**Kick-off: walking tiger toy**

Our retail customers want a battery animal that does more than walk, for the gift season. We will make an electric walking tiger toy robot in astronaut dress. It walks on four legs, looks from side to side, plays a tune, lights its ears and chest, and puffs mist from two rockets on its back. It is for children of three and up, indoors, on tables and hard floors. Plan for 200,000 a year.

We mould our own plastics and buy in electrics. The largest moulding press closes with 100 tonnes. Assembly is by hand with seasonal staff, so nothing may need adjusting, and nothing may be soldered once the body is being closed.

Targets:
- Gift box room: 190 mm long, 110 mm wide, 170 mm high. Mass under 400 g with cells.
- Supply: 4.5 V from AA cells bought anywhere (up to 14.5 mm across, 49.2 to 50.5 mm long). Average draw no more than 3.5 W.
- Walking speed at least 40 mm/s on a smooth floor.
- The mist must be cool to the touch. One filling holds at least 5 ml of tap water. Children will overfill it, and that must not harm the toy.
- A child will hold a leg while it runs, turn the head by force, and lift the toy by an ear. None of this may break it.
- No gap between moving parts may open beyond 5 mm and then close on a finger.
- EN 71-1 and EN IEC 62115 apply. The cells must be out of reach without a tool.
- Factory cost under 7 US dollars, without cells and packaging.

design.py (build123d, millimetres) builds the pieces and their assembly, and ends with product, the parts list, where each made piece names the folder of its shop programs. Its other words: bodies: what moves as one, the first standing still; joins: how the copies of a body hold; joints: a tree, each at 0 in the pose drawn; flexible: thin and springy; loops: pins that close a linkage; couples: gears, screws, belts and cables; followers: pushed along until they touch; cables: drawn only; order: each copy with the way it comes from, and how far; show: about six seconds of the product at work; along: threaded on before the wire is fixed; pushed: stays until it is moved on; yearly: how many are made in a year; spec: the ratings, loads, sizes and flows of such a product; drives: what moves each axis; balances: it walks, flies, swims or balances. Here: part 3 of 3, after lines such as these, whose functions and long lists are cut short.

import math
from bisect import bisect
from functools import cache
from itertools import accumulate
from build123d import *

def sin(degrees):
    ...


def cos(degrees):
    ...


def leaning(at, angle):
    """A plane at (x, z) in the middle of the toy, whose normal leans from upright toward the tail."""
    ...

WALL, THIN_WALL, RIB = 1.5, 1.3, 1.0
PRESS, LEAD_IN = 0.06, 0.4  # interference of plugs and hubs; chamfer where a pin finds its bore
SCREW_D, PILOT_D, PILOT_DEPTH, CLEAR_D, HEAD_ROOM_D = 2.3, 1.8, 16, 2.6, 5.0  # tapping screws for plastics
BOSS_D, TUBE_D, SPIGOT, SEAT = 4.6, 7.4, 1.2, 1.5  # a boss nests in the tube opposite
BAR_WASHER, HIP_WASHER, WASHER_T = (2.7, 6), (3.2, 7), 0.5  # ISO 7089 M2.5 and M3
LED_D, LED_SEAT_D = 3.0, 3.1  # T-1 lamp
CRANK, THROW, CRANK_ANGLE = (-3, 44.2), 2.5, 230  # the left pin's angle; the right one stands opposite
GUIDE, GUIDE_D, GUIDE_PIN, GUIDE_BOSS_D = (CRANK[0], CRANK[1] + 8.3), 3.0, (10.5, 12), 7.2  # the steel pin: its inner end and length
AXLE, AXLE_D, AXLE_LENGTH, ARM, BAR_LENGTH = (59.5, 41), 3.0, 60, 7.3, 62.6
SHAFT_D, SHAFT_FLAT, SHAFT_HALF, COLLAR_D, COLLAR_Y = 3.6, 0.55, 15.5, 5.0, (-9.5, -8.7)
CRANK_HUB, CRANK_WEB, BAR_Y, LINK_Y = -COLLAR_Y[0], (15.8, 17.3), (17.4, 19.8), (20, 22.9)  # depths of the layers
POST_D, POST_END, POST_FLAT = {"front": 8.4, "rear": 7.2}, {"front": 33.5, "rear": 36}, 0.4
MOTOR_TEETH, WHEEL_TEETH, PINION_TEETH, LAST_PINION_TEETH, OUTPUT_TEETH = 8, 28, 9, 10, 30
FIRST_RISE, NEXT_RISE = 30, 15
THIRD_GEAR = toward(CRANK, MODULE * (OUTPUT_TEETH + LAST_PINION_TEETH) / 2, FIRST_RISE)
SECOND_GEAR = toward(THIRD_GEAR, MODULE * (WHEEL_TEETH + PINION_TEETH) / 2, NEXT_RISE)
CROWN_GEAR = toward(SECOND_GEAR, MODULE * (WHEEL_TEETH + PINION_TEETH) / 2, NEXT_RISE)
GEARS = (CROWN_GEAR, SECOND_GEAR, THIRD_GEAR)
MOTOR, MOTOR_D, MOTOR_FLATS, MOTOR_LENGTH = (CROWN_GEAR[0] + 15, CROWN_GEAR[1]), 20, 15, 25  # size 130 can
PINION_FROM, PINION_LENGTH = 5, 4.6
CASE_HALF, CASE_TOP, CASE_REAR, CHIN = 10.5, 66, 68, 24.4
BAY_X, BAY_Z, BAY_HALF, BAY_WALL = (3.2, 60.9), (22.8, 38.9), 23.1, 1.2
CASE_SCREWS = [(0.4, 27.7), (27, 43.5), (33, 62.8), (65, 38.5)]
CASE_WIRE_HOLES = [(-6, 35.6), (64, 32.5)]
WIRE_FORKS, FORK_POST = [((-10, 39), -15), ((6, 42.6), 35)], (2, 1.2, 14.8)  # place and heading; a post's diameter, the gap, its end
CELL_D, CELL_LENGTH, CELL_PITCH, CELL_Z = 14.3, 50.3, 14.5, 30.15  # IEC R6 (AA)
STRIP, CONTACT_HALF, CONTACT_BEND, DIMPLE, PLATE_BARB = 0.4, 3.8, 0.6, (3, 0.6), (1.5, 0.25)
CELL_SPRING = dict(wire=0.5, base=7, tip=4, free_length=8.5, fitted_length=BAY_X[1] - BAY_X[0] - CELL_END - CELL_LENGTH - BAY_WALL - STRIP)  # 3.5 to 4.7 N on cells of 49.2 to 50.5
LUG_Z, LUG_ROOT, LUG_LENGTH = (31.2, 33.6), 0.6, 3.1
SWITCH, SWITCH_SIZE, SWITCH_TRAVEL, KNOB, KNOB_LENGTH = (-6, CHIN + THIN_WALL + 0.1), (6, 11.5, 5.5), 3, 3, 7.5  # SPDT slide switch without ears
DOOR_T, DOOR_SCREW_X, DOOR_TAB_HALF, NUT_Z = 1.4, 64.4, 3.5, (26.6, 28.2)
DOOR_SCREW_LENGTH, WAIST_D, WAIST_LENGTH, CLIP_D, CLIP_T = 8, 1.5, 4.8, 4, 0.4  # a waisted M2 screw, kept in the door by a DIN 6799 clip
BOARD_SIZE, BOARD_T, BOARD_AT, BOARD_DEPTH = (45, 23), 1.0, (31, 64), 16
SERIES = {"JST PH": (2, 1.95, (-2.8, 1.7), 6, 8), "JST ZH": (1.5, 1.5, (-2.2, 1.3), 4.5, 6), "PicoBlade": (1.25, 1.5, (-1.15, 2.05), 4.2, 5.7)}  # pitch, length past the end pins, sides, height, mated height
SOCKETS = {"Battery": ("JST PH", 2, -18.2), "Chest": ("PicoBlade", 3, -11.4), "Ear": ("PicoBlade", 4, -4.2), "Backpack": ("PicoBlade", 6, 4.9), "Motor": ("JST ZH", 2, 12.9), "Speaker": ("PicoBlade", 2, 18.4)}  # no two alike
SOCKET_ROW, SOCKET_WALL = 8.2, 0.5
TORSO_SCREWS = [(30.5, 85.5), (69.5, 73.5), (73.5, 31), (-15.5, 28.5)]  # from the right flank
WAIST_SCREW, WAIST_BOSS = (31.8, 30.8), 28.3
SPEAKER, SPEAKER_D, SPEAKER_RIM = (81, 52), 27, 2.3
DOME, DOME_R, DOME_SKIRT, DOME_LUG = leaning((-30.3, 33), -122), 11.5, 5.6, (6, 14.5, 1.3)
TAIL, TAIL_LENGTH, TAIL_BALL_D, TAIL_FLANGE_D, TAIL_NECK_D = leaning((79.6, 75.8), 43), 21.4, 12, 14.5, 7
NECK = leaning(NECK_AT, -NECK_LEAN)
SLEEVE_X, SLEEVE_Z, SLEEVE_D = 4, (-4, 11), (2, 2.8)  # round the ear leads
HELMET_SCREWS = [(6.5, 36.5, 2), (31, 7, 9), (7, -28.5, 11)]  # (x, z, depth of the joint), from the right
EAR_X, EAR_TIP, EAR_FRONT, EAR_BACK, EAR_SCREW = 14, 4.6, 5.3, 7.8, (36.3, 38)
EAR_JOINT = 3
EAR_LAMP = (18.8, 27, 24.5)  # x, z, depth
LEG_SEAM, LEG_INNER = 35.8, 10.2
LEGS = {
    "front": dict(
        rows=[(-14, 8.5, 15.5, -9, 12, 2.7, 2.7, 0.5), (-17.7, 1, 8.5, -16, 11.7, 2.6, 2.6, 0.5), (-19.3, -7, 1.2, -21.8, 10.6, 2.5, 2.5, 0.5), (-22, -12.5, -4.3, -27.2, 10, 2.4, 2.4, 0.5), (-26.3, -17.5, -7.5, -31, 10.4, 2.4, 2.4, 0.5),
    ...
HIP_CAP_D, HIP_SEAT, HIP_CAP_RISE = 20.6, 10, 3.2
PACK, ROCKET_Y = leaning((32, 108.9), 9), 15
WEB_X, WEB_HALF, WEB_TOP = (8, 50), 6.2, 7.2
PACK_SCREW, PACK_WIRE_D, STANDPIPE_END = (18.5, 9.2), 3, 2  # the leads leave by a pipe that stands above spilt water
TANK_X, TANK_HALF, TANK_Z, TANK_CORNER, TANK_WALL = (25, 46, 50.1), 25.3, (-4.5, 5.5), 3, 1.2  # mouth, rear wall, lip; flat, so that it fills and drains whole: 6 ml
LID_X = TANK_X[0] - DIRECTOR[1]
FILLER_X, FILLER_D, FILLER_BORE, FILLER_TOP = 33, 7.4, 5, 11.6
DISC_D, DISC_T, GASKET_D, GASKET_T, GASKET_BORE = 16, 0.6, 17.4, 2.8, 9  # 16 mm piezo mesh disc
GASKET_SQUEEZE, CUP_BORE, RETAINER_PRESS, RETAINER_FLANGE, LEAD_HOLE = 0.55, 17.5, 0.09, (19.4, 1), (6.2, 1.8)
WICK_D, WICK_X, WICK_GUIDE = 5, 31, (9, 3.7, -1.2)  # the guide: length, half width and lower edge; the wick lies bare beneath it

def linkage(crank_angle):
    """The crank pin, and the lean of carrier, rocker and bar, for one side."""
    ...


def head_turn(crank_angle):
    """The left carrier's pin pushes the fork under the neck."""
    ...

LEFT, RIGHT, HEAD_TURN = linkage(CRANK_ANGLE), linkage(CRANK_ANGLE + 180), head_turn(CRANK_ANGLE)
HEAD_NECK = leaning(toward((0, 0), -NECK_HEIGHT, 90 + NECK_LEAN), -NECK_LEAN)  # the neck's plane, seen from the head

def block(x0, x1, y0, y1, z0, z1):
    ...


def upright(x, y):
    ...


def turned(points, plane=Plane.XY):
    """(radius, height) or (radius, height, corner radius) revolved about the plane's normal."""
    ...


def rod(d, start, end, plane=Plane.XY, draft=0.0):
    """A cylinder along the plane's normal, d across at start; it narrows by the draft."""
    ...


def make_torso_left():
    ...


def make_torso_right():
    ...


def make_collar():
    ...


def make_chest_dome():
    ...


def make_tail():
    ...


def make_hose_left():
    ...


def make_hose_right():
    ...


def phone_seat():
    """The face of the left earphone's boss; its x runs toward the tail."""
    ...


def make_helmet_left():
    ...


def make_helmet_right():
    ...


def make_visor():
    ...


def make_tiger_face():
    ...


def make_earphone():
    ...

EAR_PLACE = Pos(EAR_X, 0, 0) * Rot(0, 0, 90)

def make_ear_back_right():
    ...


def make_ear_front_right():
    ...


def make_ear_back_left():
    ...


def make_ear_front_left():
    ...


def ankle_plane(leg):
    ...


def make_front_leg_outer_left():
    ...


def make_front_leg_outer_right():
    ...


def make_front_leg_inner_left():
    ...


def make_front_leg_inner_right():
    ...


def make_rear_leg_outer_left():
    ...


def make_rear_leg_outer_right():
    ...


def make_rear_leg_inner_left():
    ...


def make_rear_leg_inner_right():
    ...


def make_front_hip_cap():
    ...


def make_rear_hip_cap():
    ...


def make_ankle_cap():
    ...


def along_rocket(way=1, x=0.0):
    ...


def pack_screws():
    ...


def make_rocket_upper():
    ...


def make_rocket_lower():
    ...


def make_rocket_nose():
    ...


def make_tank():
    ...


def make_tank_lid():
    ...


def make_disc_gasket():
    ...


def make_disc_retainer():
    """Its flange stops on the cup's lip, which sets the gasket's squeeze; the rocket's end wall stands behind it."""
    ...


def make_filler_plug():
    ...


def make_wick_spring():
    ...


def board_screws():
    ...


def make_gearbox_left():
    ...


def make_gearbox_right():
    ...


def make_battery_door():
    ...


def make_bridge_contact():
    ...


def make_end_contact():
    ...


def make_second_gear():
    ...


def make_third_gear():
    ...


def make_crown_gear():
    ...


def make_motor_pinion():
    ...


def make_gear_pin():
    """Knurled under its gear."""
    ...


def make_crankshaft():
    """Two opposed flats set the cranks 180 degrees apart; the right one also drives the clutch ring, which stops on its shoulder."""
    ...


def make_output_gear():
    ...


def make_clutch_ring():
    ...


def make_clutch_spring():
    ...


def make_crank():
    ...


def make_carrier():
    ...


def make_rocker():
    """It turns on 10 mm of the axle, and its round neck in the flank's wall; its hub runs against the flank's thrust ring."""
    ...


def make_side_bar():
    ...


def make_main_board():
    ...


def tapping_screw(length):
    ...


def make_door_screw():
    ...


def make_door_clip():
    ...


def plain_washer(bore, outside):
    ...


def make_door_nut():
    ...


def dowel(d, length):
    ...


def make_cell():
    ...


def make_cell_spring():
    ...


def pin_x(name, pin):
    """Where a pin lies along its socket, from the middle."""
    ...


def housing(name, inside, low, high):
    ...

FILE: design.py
def plug_key(name, high):
    """The rib on a plug, which enters its socket one way only."""
    back = SERIES[SOCKETS[name][0]][2][1]
    return block(-0.5, 0.5, back - 2 * SOCKET_WALL, back, 1.5, high)


def socket(name):
    high = SERIES[SOCKETS[name][0]][3]
    return housing(name, 0, 0, high) - housing(name, SOCKET_WALL, 1, high) - plug_key(name, high)


def plug(name):
    series, ways, _ = SOCKETS[name]
    pitch, _, _, high, mated = SERIES[series]
    leads = [rod(0.7 * pitch, 2, mated, upright(pin_x(name, pin), 0)) for pin in range(1, ways + 1)]
    return housing(name, SOCKET_WALL - PRESS / 2, 1, high) + plug_key(name, high) + housing(name, 0, high, mated) - leads


def make_led():
    return turned([(0, 0), (1.9, 0), (1.9, 1), (LED_D / 2, 1), (LED_D / 2, 5.2, 1.45), (0, 5.2)]) + block(-1.5, 1.5, -0.25, 0.25, -4, 0)


def make_motor():
    with BuildPart() as can:
        add(rod(MOTOR_D, -MOTOR_LENGTH, 0) & block(-20, 20, -MOTOR_FLATS / 2, MOTOR_FLATS / 2, -30, 0))
        add([rod(6, 0, 1.6), rod(10, -MOTOR_LENGTH - 2, -MOTOR_LENGTH)])
        add([block(9, MOTOR_D / 2 + 0.3, y - 0.8, y + 0.8, -MOTOR_LENGTH + 1.5, -MOTOR_LENGTH + 3) for y in (-3, 3)])  # solder tags
        add(rod(2.06, -MOTOR_LENGTH - 1, 2), mode=Mode.SUBTRACT)
    return can.part


def make_motor_shaft():
    return dowel(2, MOTOR_LENGTH + 10.4)


def make_switch():
    length, width, high = SWITCH_SIZE
    with BuildPart() as body:
        add(block(-length / 2, length / 2, -width / 2, width / 2, 0, high))
        add([block(-0.8, 0.8, y - 0.25, y + 0.25, high, high + 2.8) for y in (-3, 0, 3)])
        add(block(-KNOB / 2 - 0.05, KNOB / 2 + 0.05, -(KNOB + SWITCH_TRAVEL) / 2, (KNOB + SWITCH_TRAVEL) / 2, -1, 2), mode=Mode.SUBTRACT)
    return body.part


def make_switch_knob():
    return block(-KNOB / 2, KNOB / 2, -KNOB / 2, KNOB / 2, -KNOB_LENGTH, 1.95)


def make_speaker():
    r = SPEAKER_D / 2
    return turned([(0, -1.2), (4, -1.5), (r - 1.5, -0.4), (r - 1.5, 0), (r, 0), (r, -SPEAKER_RIM), (r - 2.5, -SPEAKER_RIM), (6.5, -4), (6.5, -6), (0, -6)])


def make_mist_disc():
    return turned([(0, 0), (DISC_D / 2, 0), (DISC_D / 2, DISC_T), (3.8, DISC_T), (3.8, 0.2), (0, 0.2)])


def make_neck_sleeve():
    return rod(SLEEVE_D[1], *SLEEVE_Z) - rod(SLEEVE_D[0], SLEEVE_Z[0] - 1, SLEEVE_Z[1] + 1)


def make_wick():
    return rod(WICK_D, 0, TANK_X[1] + (GASKET_T - DISC_T) / 2 - WICK_X)


# ---------------------------------------------------------------- where the pieces stand
SIDES = ((-1, LEFT), (1, RIGHT))
HEAD_PLACE = NECK.location * Rot(0, 0, HEAD_TURN) * HEAD_NECK.location.inverse()
MOTOR_PLACE = leaning(MOTOR, -90).location
MAIN_BOARD = Plane((BOARD_AT[0], -BOARD_DEPTH, BOARD_AT[1]), x_dir=(1, 0, 0), z_dir=(0, -1, 0)).location
CHEST_LAMP = DOME.location * Pos(0, 0, -1)
MIST_LAMP = PACK.location * leaning((WEB_X[1] - THIN_WALL - 1.05, 0), 90).location


def facing(at, y, way):
    """At (x, z) and y, with its axis along y that way."""
    return Plane((at[0], y, at[1]), x_dir=(1, 0, 0), z_dir=(0, way, 0)).location


def sided(plane, way):
    """A seat of the left side, or its match on the right."""
    origin, x_dir, z_dir = (Vector(v.X, -way * v.Y, v.Z) for v in (plane.origin, plane.x_dir, plane.z_dir))
    return Plane(origin, x_dir=x_dir, z_dir=z_dir).location


def link_place(at, lean, way):
    return Pos(at[0], 0, at[1]) * Rot(0, lean, 0) * Rot(0, 0, 90 + 90 * way)


def leg_place(leg, way):
    side = dict(SIDES)[way]
    x, z = side["pin"] if leg == "front" else AXLE
    return Pos(x, way * LEG_SEAM, z) * Rot(0, side[leg] - LEFT[leg], 0)


def hip_cap_place(leg, way):
    turn = {"front": -21, "rear": 58}[leg]
    return leg_place(leg, way) * sided(Plane((0, -HIP_SEAT, 0), x_dir=(cos(turn), 0, sin(turn)), z_dir=(0, -1, 0)), way)


def ear_lamp(way):
    return HEAD_PLACE * facing(EAR_LAMP[:2], way * (EAR_LAMP[2] - 1), way)


def in_rocket(way, x):
    return PACK.location * along_rocket(way, x).location * Rot(0, 0, 90 - 90 * way)


def on_plate(end, y):
    """At a contact plate's back, on the front (0) or rear wall of the bay."""
    way = 1 - 2 * end
    return Pos(BAY_X[end] + way * BAY_WALL, y, CELL_Z) * Rot(0, 0, -90 * way)


def cell_place(row):
    """The middle cell's pip stands on the rear plate, the outer ones' on the front plates."""
    end = 0 if row else 1
    return on_plate(end, row * CELL_PITCH) * facing((0, 0), STRIP + DIMPLE[1] + CELL_LENGTH, -1)


def on_board(name):
    return MAIN_BOARD * Pos(SOCKETS[name][2], SOCKET_ROW, BOARD_T)


def meshed(wheel_turn, wheel_teeth, pinion_teeth, rise):
    """How far a pinion is turned whose teeth stand in its wheel's gaps."""
    return 180 - rise - (180 + (rise + wheel_turn) * wheel_teeth) / pinion_teeth


SHAFT_PLACE = facing(CRANK, 0, 1) * Rot(0, 0, -CRANK_ANGLE)
THIRD_TURN = meshed(-CRANK_ANGLE, OUTPUT_TEETH, LAST_PINION_TEETH, FIRST_RISE)
SECOND_TURN = meshed(THIRD_TURN, WHEEL_TEETH, PINION_TEETH, NEXT_RISE)
CROWN_TURN = meshed(SECOND_TURN, WHEEL_TEETH, PINION_TEETH, NEXT_RISE)
PINION_TURN = 180 / MOTOR_TEETH - CROWN_TURN * WHEEL_TEETH / MOTOR_TEETH

ALL_LEGS = [(leg, way) for leg in LEGS for way in (-1, 1)]

if __name__ == "__main__":
    short_screw, middle_screw, shell_screw, case_screw = (tapping_screw(length) for length in (5, 6, 8, 16))
    bar_washer, hip_washer, led, cell, cell_spring, gear_pin = plain_washer(*BAR_WASHER), plain_washer(*HIP_WASHER), make_led(), make_cell(), make_cell_spring(), make_gear_pin()
    crank, carrier, rocker, side_bar = make_crank(), make_carrier(), make_rocker(), make_side_bar()
    earphone, front_cap, rear_cap, ankle_cap = make_earphone(), make_front_hip_cap(), make_rear_hip_cap(), make_ankle_cap()
    nose, gasket, disc, retainer, wick, wick_spring = make_rocket_nose(), make_disc_gasket(), make_mist_disc(), make_disc_retainer(), make_wick(), make_wick_spring()
    bridge, end_contact = make_bridge_contact(), make_end_contact()
    hip_floor = {leg: end + THIN_WALL for leg, end in POST_END.items()}
    assembly = Compound(children=[
        Location() * make_torso_left(),  # Torso left-1
        Location() * make_torso_right(),  # Torso right-1
        NECK.location * make_collar(),  # Collar-1
        DOME.location * make_chest_dome(),  # Chest dome-1
        TAIL.location * make_tail(),  # Tail-1
        Location() * make_hose_left(),  # Hose left-1
        Location() * make_hose_right(),  # Hose right-1
        *[facing(at, SPIGOT + SEAT, 1) * shell_screw for at in TORSO_SCREWS],  # Torso screw
        *[facing(WAIST_SCREW, way * (WAIST_BOSS + THIN_WALL), way) * middle_screw for way in (-1, 1)],  # Waist screw
        leaning(SPEAKER, 90).location * make_speaker(),  # Speaker-1
        CHEST_LAMP * led,  # Chest LED-1
        HEAD_PLACE * make_helmet_left(),  # Helmet left-1
        HEAD_PLACE * make_helmet_right(),  # Helmet right-1
        HEAD_PLACE * make_visor(),  # Visor-1
        HEAD_PLACE * make_tiger_face(),  # Tiger face-1
        *[HEAD_PLACE * facing((x, z), SEAT - joint, 1) * shell_screw for x, z, joint in HELMET_SCREWS],  # Helmet screw
        *[HEAD_PLACE * sided(phone_seat(), way) * earphone for way in (-1, 1)],  # Earphone
        HEAD_PLACE * EAR_PLACE * make_ear_front_left(),  # Ear front left-1
        HEAD_PLACE * EAR_PLACE * make_ear_back_left(),  # Ear back left-1
        HEAD_PLACE * EAR_PLACE * make_ear_front_right(),  # Ear front right-1
        HEAD_PLACE * EAR_PLACE * make_ear_back_right(),  # Ear back right-1
        *[HEAD_PLACE * EAR_PLACE * facing((way * EAR_SCREW[0], EAR_SCREW[1]), -EAR_JOINT - SEAT, -1) * middle_screw for way in (-1, 1)],  # Ear screw
        *[ear_lamp(way) * led for way in (-1, 1)],  # Ear LED
        NECK.location * Pos(SLEEVE_X, 0, 0) * make_neck_sleeve(),  # Neck sleeve-1
        PACK.location * make_rocket_upper(),  # Rocket upper-1
        PACK.location * make_rocket_lower(),  # Rocket lower-1
        *[in_rocket(way, 0) * Rot(180, 0, 0) * nose for way in (-1, 1)],  # Rocket nose
        PACK.location * make_tank(),  # Tank-1
        PACK.location * make_tank_lid(),  # Tank lid-1
        *[in_rocket(way, LID_X) * wick_spring for way in (-1, 1)],  # Wick spring
        *[in_rocket(way, WICK_X) * wick for way in (-1, 1)],  # Wick
        *[in_rocket(way, TANK_X[1]) * gasket for way in (-1, 1)],  # Disc gasket
        *[in_rocket(way, TANK_X[1] + (GASKET_T - DISC_T) / 2) * disc for way in (-1, 1)],  # Mist disc
        *[in_rocket(way, TANK_X[1] + GASKET_T) * retainer for way in (-1, 1)],  # Disc retainer
        PACK.location * Pos(FILLER_X, 0, FILLER_TOP) * make_filler_plug(),  # Filler plug-1
        MIST_LAMP * led,  # Mist LED-1
        *[PACK.location * at.location * Rot(180, 0, 0) * Pos(0, 0, SPIGOT + SEAT) * shell_screw for at in pack_screws()],  # Rocket screw
        Location() * make_gearbox_left(),  # Gearbox left-1
        Location() * make_gearbox_right(),  # Gearbox right-1
        *[facing(at, CASE_HALF, 1) * case_screw for at in CASE_SCREWS],  # Gearbox screw
        MOTOR_PLACE * make_motor(),  # Motor-1
        MOTOR_PLACE * Pos(0, 0, -MOTOR_LENGTH - 0.9) * make_motor_shaft(),  # Motor shaft-1
        MOTOR_PLACE * Pos(0, 0, PINION_FROM) * Rot(0, 0, PINION_TURN) * make_motor_pinion(),  # Motor pinion-1
        facing(CROWN_GEAR, 0, 1) * Rot(0, 0, CROWN_TURN) * make_crown_gear(),  # Crown gear-1
        facing(SECOND_GEAR, 0, 1) * Rot(0, 0, SECOND_TURN) * make_second_gear(),  # Second gear-1
        facing(THIRD_GEAR, 0, 1) * Rot(0, 0, THIRD_TURN) * make_third_gear(),  # Third gear-1
        *[facing(at, 0, 1) * gear_pin for at in GEARS],  # Gear pin
        *[facing(GUIDE, way * GUIDE_PIN[0], way) * dowel(GUIDE_D, GUIDE_PIN[1]) for way in (-1, 1)],  # Guide pin
        SHAFT_PLACE * make_output_gear(),  # Output gear-1
        SHAFT_PLACE * make_clutch_ring(),  # Clutch ring-1
        facing(CRANK, COLLAR_Y[1], 1) * make_clutch_spring(),  # Clutch spring-1
        SHAFT_PLACE * make_crankshaft(),  # Crankshaft-1
        facing(AXLE, -AXLE_LENGTH / 2, 1) * dowel(AXLE_D, AXLE_LENGTH),  # Rear axle-1
        *[link_place(CRANK, -CRANK_ANGLE, way) * crank for way in (-1, 1)],  # Crank
        *[link_place(side["pin"], side["front"], way) * carrier for way, side in SIDES],  # Carrier
        *[link_place(AXLE, side["rear"], way) * rocker for way, side in SIDES],  # Rocker
        *[facing(side["pin"], way * BAR_Y[0], way) * Rot(0, 0, way * side["bar"]) * side_bar for way, side in SIDES],  # Side bar
        *[facing(side["wrist"], way * (BAR_Y[0] - 0.2), -way) * bar_washer for way, side in SIDES],  # Bar washer
        *[facing(side["wrist"], way * (BAR_Y[0] - 0.2 - WASHER_T), -way) * short_screw for way, side in SIDES],  # Bar screw
        *[on_plate(end, (0.5 - end) * CELL_PITCH) * bridge for end in (0, 1)],  # Bridge contact
        *[on_plate(end, (end - 0.5) * CELL_PITCH) * end_contact for end in (0, 1)],  # End contact
        *[on_plate(abs(row), row * CELL_PITCH) * facing((0, 0), STRIP, 1) * cell_spring for row in (-1, 0, 1)],  # Cell spring
        *[cell_place(row) * cell for row in (-1, 0, 1)],  # Cell
        Pos(0, 0, BAY_Z[0]) * make_battery_door(),  # Battery door-1
        Pos(DOOR_SCREW_X, 0, NUT_Z[0]) * make_door_nut(),  # Door nut-1
        Pos(DOOR_SCREW_X, 0, BAY_Z[0] - DOOR_T) * Rot(180, 0, 0) * make_door_screw(),  # Door screw-1
        Pos(DOOR_SCREW_X, 0, BAY_Z[0]) * make_door_clip(),  # Door clip-1
        Pos(SWITCH[0], 0, SWITCH[1]) * make_switch(),  # Switch-1
        Pos(SWITCH[0], -SWITCH_TRAVEL / 2, SWITCH[1]) * make_switch_knob(),  # Switch knob-1
        MAIN_BOARD * make_main_board(),  # Main board-1
        *[facing(at, -BOARD_DEPTH - BOARD_T, -1) * middle_screw for at in board_screws()],  # Board screw
        on_board("Battery") * socket("Battery"),  # Battery socket-1
        on_board("Battery") * plug("Battery"),  # Battery plug-1
        on_board("Chest") * socket("Chest"),  # Chest socket-1
        on_board("Chest") * plug("Chest"),  # Chest plug-1
        on_board("Ear") * socket("Ear"),  # Ear socket-1
        on_board("Ear") * plug("Ear"),  # Ear plug-1
        on_board("Backpack") * socket("Backpack"),  # Backpack socket-1
        on_board("Backpack") * plug("Backpack"),  # Backpack plug-1
        on_board("Motor") * socket("Motor"),  # Motor socket-1
        on_board("Motor") * plug("Motor"),  # Motor plug-1
        on_board("Speaker") * socket("Speaker"),  # Speaker socket-1
        on_board("Speaker") * plug("Speaker"),  # Speaker plug-1
        leg_place("front", -1) * make_front_leg_outer_left(),  # Front leg outer left-1
        leg_place("front", -1) * make_front_leg_inner_left(),  # Front leg inner left-1
        leg_place("front", 1) * make_front_leg_outer_right(),  # Front leg outer right-1
        leg_place("front", 1) * make_front_leg_inner_right(),  # Front leg inner right-1
        leg_place("rear", -1) * make_rear_leg_outer_left(),  # Rear leg outer left-1
        leg_place("rear", -1) * make_rear_leg_inner_left(),  # Rear leg inner left-1
        leg_place("rear", 1) * make_rear_leg_outer_right(),  # Rear leg outer right-1
        leg_place("rear", 1) * make_rear_leg_inner_right(),  # Rear leg inner right-1
        *[leg_place(leg, way) * facing(at, -way * (SPIGOT + SEAT), -way) * shell_screw for leg, way in ALL_LEGS for at in LEGS[leg]["screws"]],  # Leg screw
        *[facing(side["pin"], way * (hip_floor["front"] + 0.2), way) * hip_washer for way, side in SIDES],  # Hip washer
        *[facing(side["pin"], way * (hip_floor["front"] + 0.2 + WASHER_T), way) * shell_screw for way, side in SIDES],  # Front hip screw
        *[facing(AXLE, way * hip_floor["rear"], way) * middle_screw for way in (-1, 1)],  # Rear hip screw
        *[hip_cap_place("front", way) * front_cap for way in (-1, 1)],  # Front hip cap
        *[hip_cap_place("rear", way) * rear_cap for way in (-1, 1)],  # Rear hip cap
        *[leg_place(leg, way) * sided(ankle_plane(leg), way) * ankle_cap for leg, way in ALL_LEGS],  # Ankle cap
    ])


# ---------------------------------------------------------------- the product
def spot(place, x=0.0, y=0.0, z=0.0):
    return [round(v, 3) for v in (place * Pos(x, y, z)).position]


def way_of(place, x=0.0, y=0.0, z=1.0):
    return [round(v, 4) for v in (place * Pos(x, y, z)).position - place.position]


def to_plug(name, pin):
    """The last points of a lead: over the board's upper edge, and down into its plug."""
    x, mated = pin_x(name, pin), SERIES[SOCKETS[name][0]][4]
    edge = BOARD_SIZE[1] / 2 - SOCKET_ROW + 1.3
    return [spot(on_board(name), x, y, z) for y, z in ((edge - 0.3, -2.5), (edge, mated - 1), (edge / 2, mated + 1.9), (0, mated - 0.4), (0, 2))]


def wire(colour, points, d=0.8, in_head=0):
    """A lead through these points, the first of them in the head."""
    ways = [Vector(points[min(k + 1, len(points) - 1)]) - Vector(points[max(k - 1, 0)]) for k in range(len(points))]
    return {"d": d, "finish": f"{colour} plastic", "through": [["head" if k < in_head else "frame", list(p), [round(v, 3) for v in way.normalized()]] for k, (p, way) in enumerate(zip(points, ways))]}


def harness():
    lane, lug_z, tags = -(CASE_HALF + BOARD_DEPTH) / 2, sum(LUG_Z) / 2, SWITCH[1] + SWITCH_SIZE[2] + 2.6
    lug_y, lug_out = CELL_PITCH / 2 - LUG_ROOT - CONTACT_BEND - STRIP / 2, CONTACT_BEND + LUG_LENGTH - BAY_WALL
    (fx, fz), (rx, rz) = CASE_WIRE_HOLES
    (first, _), (second, _) = WIRE_FORKS
    wires = [
        wire("red", [(BAY_X[0] - lug_out, -lug_y, lug_z), (-2.5, -3.5, lug_z + 1.6), (SWITCH[0], 0, tags)]),
        wire("red", [(SWITCH[0], -3, tags), (fx, -6.5, fz), (fx, -10, fz), (fx + 3, lane, fz + 0.8), (1.5, lane, 39.3), (second[0], lane + 0.8, second[1]), (10.2, lane, 49), (11, lane, 70), *to_plug("Battery", 1)]),
        wire("black", [(BAY_X[1] + lug_out, lug_y, lug_z), (rx, -3, rz), (rx, -10, rz), (rx + 0.5, lane, rz + 3), (rx + 0.5, lane, 46), (56, lane, 53), (33, lane, 58), (26, lane, 65.5), (15, lane, 70), *to_plug("Battery", 2)]),
    ]
    for k, colour in ((1, "red"), (-1, "black")):
        tag, pin, ply = MOTOR[0] + MOTOR_LENGTH - 2.2, (3 - k) // 2, lane - 0.5 + k * 0.35
        speaker = [spot(on_board("Speaker"), pin_x("Speaker", pin) + x, y, z) for x, y, z in ((6, -7 + k / 2, 1), (3.5, -5.5 + k / 2, 5.5), (1, -2.2, 7.6), (0, 0, 5.3), (0, 0, 2))]
        wires += [
            wire(colour, [(tag, -3 * k, MOTOR[1] + 10.3), (tag, -3 * k, 69), (tag - 2, -3 * k - 1, 74), (51, -6 - k, 75.5), *to_plug("Motor", pin)]),
            wire(colour, [(SPEAKER[0] - 3.2, -2 + k, SPEAKER[1] + 8.5), (73, -7 + k, 61.5), (68, lane, 62.5 + k), (59, lane - 1, 64 + k), *speaker]),
            wire(colour, [spot(CHEST_LAMP, k, 0, -4), spot(CHEST_LAMP, k, 0, -8), (-16, -10.5, 40.3 + k / 2), (first[0], ply, first[1]), (-3, ply, 38), (1.5, ply - 0.7, 40), (second[0], ply, second[1]), (11, ply, 48), (17.5 - k / 2, ply, 69), *to_plug("Chest", 2 - k)], 0.6),
            wire(colour, [spot(MIST_LAMP, 0, k, -4), spot(PACK.location, 42, 2 * k, -2.5), spot(PACK.location, 39, 4.5 * k, -5.6), spot(PACK.location, 23.8, 4.2 * k, -5.4), *down_the_pedestal(0.7, k), *to_plug("Backpack", pin)], 0.5),
        ]
        for way in (-1, 1):
            neck = [spot(NECK.location, SLEEVE_X + k / 3, way / 3, level) for level in (SLEEVE_Z[1] + 2, SLEEVE_Z[1], SLEEVE_Z[0], SLEEVE_Z[0] - 1.5)]
            wires.append(wire(colour, [spot(ear_lamp(way), k, 0, -4), spot(ear_lamp(way), k, 0, -9), spot(HEAD_PLACE, 16 + k, 3 * way, 5), *neck, (13, -3 + way, 69.5 + k / 2), *to_plug("Ear", pin + way + 1)], 0.6, 3))
            face, groove, hole = TANK_X[1] + (GASKET_T + DISC_T) / 2, TANK_X[2], ROCKET_Y - LEAD_HOLE[0]
            out = [(face, hole + 0.3), (groove - 1, hole + 0.2), (groove, hole - 1), (groove, hole - 2.8), (groove - 0.8, hole - 4.4)]
            route = [*((x, way * y, k / 3) for x, y in out), (45, way * 3.7, k / 2 - 2.5), (42.5 + k / 2, way * 4.2, -5), (39, way * 6.5, k / 2 - 6.6), (23.5, way * 5.2, k / 3 - 6)]
            wires.append(wire(colour, [*(spot(PACK.location, *p) for p in route), *down_the_pedestal(-0.4 + k * 0.3, way), *to_plug("Backpack", pin + way + 3)], 0.4))
    return wires


def down_the_pedestal(x, y):
    """Over the standpipe's rim, and down through the backpack's foot."""
    return [spot(PACK.location, PACK_SCREW[0] + x + dx, y * dy, z) for dx, dy, z in ((3, 2.4, -2.6), (1.4, 1.2, -0.9), (0, 0.6, -3), (0, 0.6, -15), (-2, 2, -28))]


def copies(name, *numbers):
    return [f"{name}-{n}" for n in numbers or (1,)]


def step(names, way=None, travel=30, **more):
    return {"put": names, **({"from": list(way), "travel": travel} if way else {}), **more}


def group(name, *steps):
    return {"group": name, "steps": list(steps)}


def made(name, material, finish, **more):
    return {name: {"folder": name.lower().replace(" ", "_"), "material": material, "finish": finish, **more}}


YELLOW, ORANGE, BROWN, VIOLET = "#fdb843 plastic", "#fb7f4e plastic", "#4d1f1c plastic", "#b9b4f0 clear"
FROM_LEFT, FROM_RIGHT, FROM_BELOW = (0, -1, 0), (0, 1, 0), (0, 0, -1)
NAMED_SIDES = ((1, -1, "left", LEFT), (2, 1, "right", RIGHT))  # copy number, way along y
NAMED_LEGS = [(k + 1, leg, way, "left" if way < 0 else "right") for k, (leg, way) in enumerate(ALL_LEGS)]
WALKING_AXIS, NECK_AXIS = [0, -1, 0], way_of(NECK.location)
PACK_REAR, PACK_UP, HEAD_REAR, HEAD_RIGHT = way_of(PACK.location, 1, 0, 0), way_of(PACK.location), way_of(HEAD_PLACE, 1, 0, 0), way_of(HEAD_PLACE, 0, 1, 0)
MOTOR_NAME, SWITCH_NAME = "130 brushed DC motor 3-6 V 8500 rpm", "SPDT slide switch 11.5 x 6 x 5.5, 30 V 1 A"


def times(way, sign):
    return [sign * v for v in way]


def swing(angle_of):
    """How far a linked axis goes each way from where it stands, over one turn of the crank."""
    angles = [angle_of(a) - angle_of(CRANK_ANGLE) for a in range(360)]
    return [math.floor(min(angles) * 10) / 10, math.ceil(max(angles) * 10) / 10]


def leg_copies(number, leg, way, side):
    own = [f"{leg.title()} leg {half} {side}-1" for half in ("outer", "inner")]
    n = 1 if way < 0 else 2
    links = [f"Carrier-{n}"] if leg == "front" else [f"Rocker-{n}", f"Bar washer-{n}", f"Bar screw-{n}", f"Rear hip screw-{n}"]
    return [*own, *copies("Leg screw", 2 * number - 1, 2 * number), f"Ankle cap-{number}", f"{leg.title()} hip cap-{n}", *links]


def gearbox_steps():
    gears = [("Third gear", 3), ("Second gear", 2), ("Crown gear", 1)]
    return [
        group("crankshaft", step(["Crankshaft-1"]), *(step([name], FROM_RIGHT) for name in ("Clutch spring-1", "Output gear-1", "Clutch ring-1"))),
        group("motor", step(["Motor-1", "Motor shaft-1"]), step(["Motor pinion-1"], (-1, 0, 0), 10)),
        *(group(name.lower(), step([f"Gear pin-{n}"]), step([f"{name}-1"], FROM_LEFT, 20)) for name, n in gears),
        *(group(f"plate {row}", step([plate]), step([f"Cell spring-{row}"], way, 10)) for row, plate, way in ((1, "Bridge contact-2", (-1, 0, 0)), (2, "Bridge contact-1", (1, 0, 0)), (3, "End contact-2", (-1, 0, 0)))),
        group("left case", step(["Gearbox left-1"]), step(["@plate 1"], FROM_RIGHT), step(["End contact-1"], FROM_RIGHT)),
        *(group(f"{side} bar", step([f"Rocker-{n}"]), *(step([f"{name}-{n}"], (0, -way, 0), 12) for name in ("Side bar", "Bar washer", "Bar screw"))) for n, way, side, _ in NAMED_SIDES),
        group("board", step(["Main board-1"]), step([f"{name} socket-1" for name in SOCKETS], FROM_LEFT, 10)),
        # The right crank lies in the jig under its case half, and the crankshaft is pressed into it.
        group("gearbox", step(["Gearbox right-1"]), step(["Crank-2"], FROM_RIGHT), step(["@plate 2"], FROM_LEFT), step(["@plate 3"], FROM_LEFT), step(["Switch-1", "Switch knob-1"], FROM_LEFT), step(["Door nut-1"], FROM_LEFT),
              *(step([f"@{name}"], FROM_LEFT, 40) for name in ("crankshaft", "motor", "third gear", "second gear", "crown gear", "left case")),
              step(copies("Gearbox screw", 1, 2, 3, 4), FROM_RIGHT), step(["Crank-1"], FROM_LEFT), step(["Rear axle-1"], FROM_LEFT, 65),
              step(["@board"], FROM_LEFT), step(copies("Board screw", 1, 2), FROM_LEFT), step(["Battery plug-1", "Motor plug-1"], FROM_LEFT, 15),
              *(s for n, way, side, _ in NAMED_SIDES for s in (step([f"Guide pin-{n}"], (0, way, 0)), step([f"@{side} bar"], (0, way, 0)))), step(["Carrier-2"], FROM_RIGHT)),
    ]


def backpack_steps():
    """The tank is welded empty; springs, wicks and discs follow through its cups."""
    return [
        *(group(f"disc {n}", step([f"Disc gasket-{n}"]), step([f"Mist disc-{n}"], PACK_REAR, 10)) for n in (1, 2)),
        group("tank", step(["Tank-1"]), step(["Tank lid-1"], times(PACK_REAR, -1)), step(copies("Wick spring", 1, 2), PACK_REAR), step(copies("Wick", 1, 2), PACK_REAR),
              step(["@disc 1"], PACK_REAR), step(["@disc 2"], PACK_REAR), step(copies("Disc retainer", 1, 2), PACK_REAR)),
        group("upper shell", step(["Rocket upper-1"]), step(["Filler plug-1"], PACK_UP)),
        group("backpack", step(["Rocket lower-1"]), step(["@tank"], PACK_UP), step(copies("Rocket nose", 1, 2), PACK_UP), step(["Mist LED-1"], PACK_UP), step(["@upper shell"], PACK_UP),
              step(copies("Rocket screw", 1, 2), times(PACK_UP, -1))),
    ]


def head_steps():
    left = times(HEAD_RIGHT, -1)
    return [
        *(group(f"{side} ear", step([f"Ear front {side}-1"]), step([f"Ear back {side}-1"], HEAD_REAR, 15), step([f"Ear screw-{n}"], HEAD_REAR, 15)) for n, _, side, _ in NAMED_SIDES),
        group("face", step(["Tiger face-1"]), step(["Visor-1"], times(HEAD_REAR, -1), 50)),
        group("right helmet", step(["Helmet right-1"]), step(["Ear LED-2"], left, 15)),
        group("head", step(["Helmet left-1"]), step(["Ear LED-1"], HEAD_RIGHT, 15), step(["@face"], HEAD_RIGHT, 90), step(["@right helmet"], HEAD_RIGHT, 70), step(copies("Helmet screw", 1, 2, 3), HEAD_RIGHT, 70),
              *(s for n, way, side, _ in NAMED_SIDES for s in (step([f"@{side} ear"], times(HEAD_RIGHT, way)), step([f"Earphone-{n}"], way_of(HEAD_PLACE * sided(phone_seat(), way)), 10))),
              step(["Collar-1"], times(NECK_AXIS, -1))),
    ]


def leg_steps():
    steps = []
    for number, leg, way, side in NAMED_LEGS:
        outer, inner, *screws, ankle, cap = leg_copies(number, leg, way, side)[:6]
        n, out, back = 1 if way < 0 else 2, (0, way, 0), (0, -way, 0)
        steps += [group(f"{leg} {side} leg", step([outer]), step([inner], back, 15), step(screws, back, 25), step([ankle], out, 10)), step([f"@{leg} {side} leg"], out)]
        steps += [step([name], out, 25) for name in ([f"Hip washer-{n}"] if leg == "front" else []) + [f"{leg.title()} hip screw-{n}", cap]]
    return steps


product = {
    "name": "Walking astronaut tiger with mist backpack",
    "yearly": 200000,
    "pieces": {
        **{k: v for name in ("Torso left", "Torso right", "Helmet left", "Helmet right", "Rocket nose", "Tank", "Tank lid") for k, v in made(name, "ABS", YELLOW).items()},
        **{k: v for _, leg, _, side in NAMED_LEGS for half in ("outer", "inner") for k, v in made(f"{leg.title()} leg {half} {side}", "ABS", YELLOW).items()},
        **{k: v for name in ("Collar", "Tail", "Rocket upper", "Rocket lower") for k, v in made(name, "ABS", ORANGE).items()},
        **{k: v for name in ("Earphone", "Front hip cap", "Rear hip cap", "Ankle cap") for k, v in made(name, "ABS", BROWN).items()},
        **{k: v for name in ("Visor", "Chest dome", "Ear front left", "Ear back left", "Ear front right", "Ear back right") for k, v in made(name, "PC", VIOLET).items()},
        **{k: v for name in ("Motor pinion", "Crown gear", "Second gear", "Third gear", "Output gear", "Crank", "Carrier", "Rocker", "Side bar") for k, v in made(name, "acetal (POM)", "white plastic").items()},
        **made("Clutch ring", "PA6", "white plastic"),
        **made("Hose left", "TPE", BROWN),
        **made("Hose right", "TPE", BROWN),
        **made("Tiger face", "ABS", "#f6dcc6 plastic"),
        **made("Gearbox left", "ABS", "black plastic"),
        **made("Gearbox right", "ABS", "black plastic"),
        **made("Battery door", "ABS", YELLOW),
        **made("Disc retainer", "ABS", "white plastic"),
        **made("Disc gasket", "silicone", "white plastic"),
        **made("Filler plug", "silicone", "white plastic"),
        **made("Crankshaft", "cold-heading steel C10C", "zinc steel"),
        **made("Gear pin", "cold-heading steel C10C", "zinc steel"),
        **made("Clutch spring", "spring steel", "steel"),
        **made("Wick spring", "stainless steel 304", "stainless steel"),
        **made("Bridge contact", "steel DC01", "nickel"),
        **made("End contact", "steel DC01", "nickel"),
        **made("Main board", "FR4", "green"),
        **{f"{name} screw": {"bought": f"TAPPING {SCREW_D}x8"} for name in ("Torso", "Helmet", "Rocket", "Leg", "Front hip")},
        "Bar screw": {"bought": f"TAPPING {SCREW_D}x5"},
        **{f"{name} screw": {"bought": f"TAPPING {SCREW_D}x6"} for name in ("Waist", "Ear", "Board", "Rear hip")},
        "Gearbox screw": {"bought": f"TAPPING {SCREW_D}x16"},
        "Door screw": {"bought": f"captive pan head screw M2x{DOOR_SCREW_LENGTH}, waisted", "material": "steel", "finish": "zinc steel", "grams": 0.27,
                       "threads": [{"male": True, "d": 2, "pitch": 0.4, "from": [0, 0, -WAIST_LENGTH], "to": [0, 0, -DOOR_SCREW_LENGTH]}]},
        "Door clip": {"bought": f"DIN6799 {WAIST_D}"},
        "Door nut": {"bought": "ISO4032 M2"},
        "Bar washer": {"bought": "ISO7089 M2.5"},
        "Hip washer": {"bought": "ISO7089 M3"},
        "Guide pin": {"bought": f"half-length grooved pin ISO 8741 3x{GUIDE_PIN[1]}", "material": "steel", "finish": "steel", "grams": 0.66},
        "Neck sleeve": {"bought": "silicone cable sleeve 2 mm", "material": "silicone", "finish": "black rubber", "grams": 0.05},
        "Rear axle": {"bought": f"ISO2338 3x{AXLE_LENGTH}"},
        "Cell": {"bought": "CELL AA"},
        "Cell spring": {"bought": "conical AA contact spring {base} x {tip}, wire {wire}, free length {free_length}".format(**CELL_SPRING), "material": "spring steel", "finish": "nickel", "grams": 0.13, "flexible": True},
        **{f"{name} {part}": {"bought": f"{series} {kind}, {ways} way", "material": "PA6", "finish": "white plastic", "grams": round(ways * SERIES[series][0] * 0.03, 2)}
           for name, (series, ways, _) in SOCKETS.items() for part, kind in (("socket", "upright header"), ("plug", "crimp housing"))},
        **{f"{name} LED": {"bought": "LED 3", "finish": "clear"} for name in ("Chest", "Ear", "Mist")},
        "Motor": {"bought": MOTOR_NAME, "material": "steel", "finish": "zinc steel", "grams": 16},
        "Motor shaft": {"bought": MOTOR_NAME, "material": "steel", "finish": "steel", "grams": 0.9},
        "Switch": {"bought": SWITCH_NAME, "material": "steel", "finish": "zinc steel", "grams": 0.8},
        "Switch knob": {"bought": SWITCH_NAME, "material": "PA6", "finish": "black plastic", "grams": 0.1},
        "Speaker": {"bought": "speaker 27 mm 32 ohm 0.5 W", "material": "steel", "finish": "black plastic", "grams": 5},
        "Mist disc": {"bought": "piezo mesh atomiser disc 16 mm 110 kHz 1 W", "material": "stainless steel 304", "finish": "stainless steel", "grams": 0.5},
        "Wick": {"bought": "cotton humidifier wick 5 mm", "material": "felt", "finish": "white felt", "grams": 0.1},
    },
    "bodies": {
        "frame": ["Torso right-1", "Torso left-1"],
        "crank": ["Crankshaft-1", "Output gear-1", "Clutch ring-1", "Clutch spring-1", *(c for name in ("Crank", "Hip washer", "Front hip screw") for c in copies(name, 1, 2))],
        "third gear": ["Third gear-1", "Gear pin-3"],
        "second gear": ["Second gear-1", "Gear pin-2"],
        "crown gear": ["Crown gear-1", "Gear pin-1"],
        "rotor": ["Motor shaft-1", "Motor pinion-1"],
        **{f"{leg} {side} leg": leg_copies(number, leg, way, side) for number, leg, way, side in NAMED_LEGS},
        **{f"{side} bar": [f"Side bar-{n}"] for n, _, side, _ in NAMED_SIDES},
        "head": ["Helmet left-1", "Helmet right-1", "Visor-1", "Tiger face-1", *copies("Helmet screw", 1, 2, 3), *(c for name in ("Earphone", "Ear screw", "Ear LED") for c in copies(name, 1, 2)),
                 *(f"Ear {half} {side}-1" for half in ("front", "back") for side in ("left", "right"))],
        "knob": ["Switch knob-1"],
    },
    # The weld is ultrasonic; glue is solvent cement, and hot melt at the lamps. The gear pins are knurled and the guide pins grooved where they are pressed in.
    "joins": [
        ["Motor pinion-1", "Motor shaft-1", "press"], ["Clutch ring-1", "Crankshaft-1", "press"], ["Tank lid-1", "Tank-1", "weld"],
        ["Chest LED-1", "Chest dome-1", "glue"], ["Filler plug-1", "Tank-1", "press"], ["Filler plug-1", "Rocket upper-1", "snap"],
        ["Door clip-1", "Door screw-1", "snap"], ["Cell spring-1", "Bridge contact-2", "solder"], ["Cell spring-2", "Bridge contact-1", "solder"], ["Cell spring-3", "End contact-2", "solder"],
        *(join for name in SOCKETS for join in ([f"{name} socket-1", "Main board-1", "solder"], [f"{name} plug-1", f"{name} socket-1", "press"])),
        *([f"{name} gear-1", f"Gear pin-{n}", "press"] for n, name in enumerate(("Crown", "Second", "Third"), 1)),
        *(join for n, _, side, _ in NAMED_SIDES for join in (
            [f"Crank-{n}", "Crankshaft-1", "press"], [f"Hose {side}-1", f"Torso {side}-1", "snap"], [f"Disc retainer-{n}", "Tank-1", "press"], [f"Guide pin-{n}", f"Gearbox {side}-1", "press"],
            [f"Ear front {side}-1", f"Helmet {side}-1", "snap"], [f"Ear LED-{n}", f"Helmet {side}-1", "glue"], [f"Earphone-{n}", f"Helmet {side}-1", "glue"],
            [f"Front leg inner {side}-1", f"Carrier-{n}", "press"], [f"Rear leg inner {side}-1", f"Rocker-{n}", "press"],
            [f"Front hip cap-{n}", f"Front leg outer {side}-1", "snap"], [f"Rear hip cap-{n}", f"Rear leg outer {side}-1", "snap"],
            [f"Ankle cap-{n}", f"Front leg outer {side}-1", "glue"], [f"Ankle cap-{n + 2}", f"Rear leg outer {side}-1", "glue"])),
    ],
    # A front hip rides round on its crank pin: the leg swings 18 degrees each way and lifts 5 mm. A rear hip swings 20 degrees each way, the head 9.
    "joints": [
        {"name": "crank", "type": "hinge", "on": "frame", "moves": "crank", "at": [CRANK[0], 0, CRANK[1]], "axis": WALKING_AXIS},
        *({"name": name, "type": "hinge", "on": "frame", "moves": name, "at": [x, 0, z], "axis": WALKING_AXIS} for name, (x, z) in (("third gear", THIRD_GEAR), ("second gear", SECOND_GEAR), ("crown gear", CROWN_GEAR))),
        {"name": "motor", "type": "hinge", "on": "frame", "moves": "rotor", "at": [MOTOR[0], 0, MOTOR[1]], "axis": [1, 0, 0]},
        *(joint for _, way, side, link in NAMED_SIDES for joint in (
            {"name": f"front {side} hip", "type": "hinge", "on": "crank", "moves": f"front {side} leg", "at": [link["pin"][0], way * LINK_Y[1], link["pin"][1]], "axis": [0, 1, 0]},
            {"name": f"{side} bar", "type": "hinge", "on": "crank", "moves": f"{side} bar", "at": [link["pin"][0], way * sum(BAR_Y) / 2, link["pin"][1]], "axis": [0, 1, 0]},
            {"name": f"rear {side} hip", "type": "hinge", "on": "frame", "moves": f"rear {side} leg", "at": [AXLE[0], way * LINK_Y[1], AXLE[1]], "axis": [0, 1, 0],
             "range": swing(lambda a, way=way: linkage(a + 90 + 90 * way)["rear"])})),
        # The neck's range is what the linkage drives; a forced head goes on to its lug's stops
        {"name": "neck", "type": "hinge", "on": "frame", "moves": "head", "at": spot(NECK.location), "axis": NECK_AXIS, "range": swing(head_turn)},
        {"name": "switch", "type": "slide", "on": "frame", "moves": "knob", "at": [SWITCH[0], -SWITCH_TRAVEL / 2, SWITCH[1]], "axis": [0, 1, 0], "range": [0, SWITCH_TRAVEL]},  # on at 0
    ],
    "loops": [loop for _, way, side, link in NAMED_SIDES for loop in (
        {"between": [f"front {side} leg", "frame"], "type": "slot", "at": [GUIDE[0], way * sum(LINK_Y) / 2, GUIDE[1]], "axis": [0, 1, 0], "along": [sin(link["front"]), 0, cos(link["front"])]},
        {"between": [f"{side} bar", f"rear {side} leg"], "at": [link["wrist"][0], way * sum(BAR_Y) / 2, link["wrist"][1]], "axis": [0, 1, 0]})],
    "couples": [
        {"follows": "third gear", "drive": "crank", "ratio": -OUTPUT_TEETH / LAST_PINION_TEETH, "between": ["Third gear-1", "Output gear-1"]},
        {"follows": "second gear", "drive": "third gear", "ratio": -WHEEL_TEETH / PINION_TEETH, "between": ["Second gear-1", "Third gear-1"]},
        {"follows": "crown gear", "drive": "second gear", "ratio": -WHEEL_TEETH / PINION_TEETH, "between": ["Crown gear-1", "Second gear-1"]},
        {"follows": "motor", "drive": "crown gear", "ratio": -WHEEL_TEETH / MOTOR_TEETH, "between": ["Motor pinion-1", "Crown gear-1"]},
    ],
    "followers": [{"joint": "neck", "between": ["Helmet left-1", "Carrier-1"], "pushed": True}],

    # 0.8 mN m at 8500 rpm through 101.6:1 at 55%; the clutch slips at the peak.
    "drives": [{"joint": "crank", "by": ["Motor-1", "Motor shaft-1"], "rated": 0.045, "peak": 0.075, "speed": 500}],
    "balances": True,
    # Supply: 3 AA cells, 4.5 V, 0.7 A on average and 1.2 A in a puff: front end contact, slide switch, battery plug, 1.5 A resettable fuse and reverse-polarity MOSFET; back to the rear end contact.
    # Motor, 0.35 A (0.9 A stalled): MOSFET and flywheel diode, motor plug.
    # Speaker, 32 ohm: the voice chip's bridge output, speaker plug.
    # Chest and ear LEDs, 5 to 10 mA each: the controller, chest and ear plugs; the ears' leads run through the neck.
    # Mist discs, 1 W each at 110 kHz and 30 V, 0.35 A each in puffs, and their lamp: a MOSFET and a tapped coil for each, backpack plug; their leads run through the pedestal.
    # The slide switch is the only stop; there is no brake, encoder or sensor.
    "cables": harness(),
    # Leads are soldered to their parts on the bench, and their crimped ends click into the plugs once they are through sleeve, standpipe or case; these are no steps here
    "order": [
        *gearbox_steps(), *backpack_steps(), *head_steps(),
        group("dome", step(["Chest dome-1"]), step(["Chest LED-1"], way_of(DOME.location, 0, 0, -1), 15)),
        step(["Torso right-1"]), step(["@gearbox"], FROM_LEFT, 75), step(["Waist screw-2"], FROM_RIGHT),
        *(step([name], FROM_LEFT, 90) for name in ("Speaker-1", "Tail-1", "@dome", "@backpack", "@head")),
        step(["Neck sleeve-1"], in_place="threaded"), step([f"{name} plug-1" for name in ("Chest", "Ear", "Backpack", "Speaker")], FROM_LEFT, 15), *(step([name], FROM_LEFT, 90) for name in ("Carrier-1", "Torso left-1")),
        step(copies("Torso screw", 1, 2, 3, 4), FROM_RIGHT, 50), step(["Waist screw-1"], FROM_LEFT), step(["Hose left-1"], FROM_LEFT), step(["Hose right-1"], FROM_RIGHT),
        *(step([f"Cell-{n}"], path=[[way, 0, 0], [0, 0, -25]]) for n, way in ((1, 1), (2, -1), (3, 1))),  # each is pushed against its spring, to pass the rail
        group("door", step(["Battery door-1"]), step(["Door screw-1"], FROM_BELOW, 15), step(["Door clip-1"], (1, 0, 0), 10)),
        step(["@door"], (1, 0, -0.5), 30, turn={"at": [BAY_X[0] - 0.3, 0, BAY_Z[0]], "axis": [0, 1, 0], "angle": 15}),
        *leg_steps(),
    ],
    "show": [{"move": {"switch": SWITCH_TRAVEL}, "seconds": 0.3}, {"move": {"switch": 0}, "seconds": 0.3}, {"light": True, "seconds": 0.4}, {"move": {"crank": 2520}, "seconds": 5, "steady": True}],
    "spec": {"size": [172, 98, 154], "grams": 325, "volts": 4.5, "watts": 3.5,
             "flows": [{"of": "water", "bar": 0, "in": spot(PACK.location, FILLER_X, 0, TANK_Z[1]), "out": spot(PACK.location, WICK_X + 2, way * (ROCKET_Y + WICK_D)), "bore": 2} for way in (-1, 1)]},  # the flows end at the wicks, which carry the water on to the discs
}
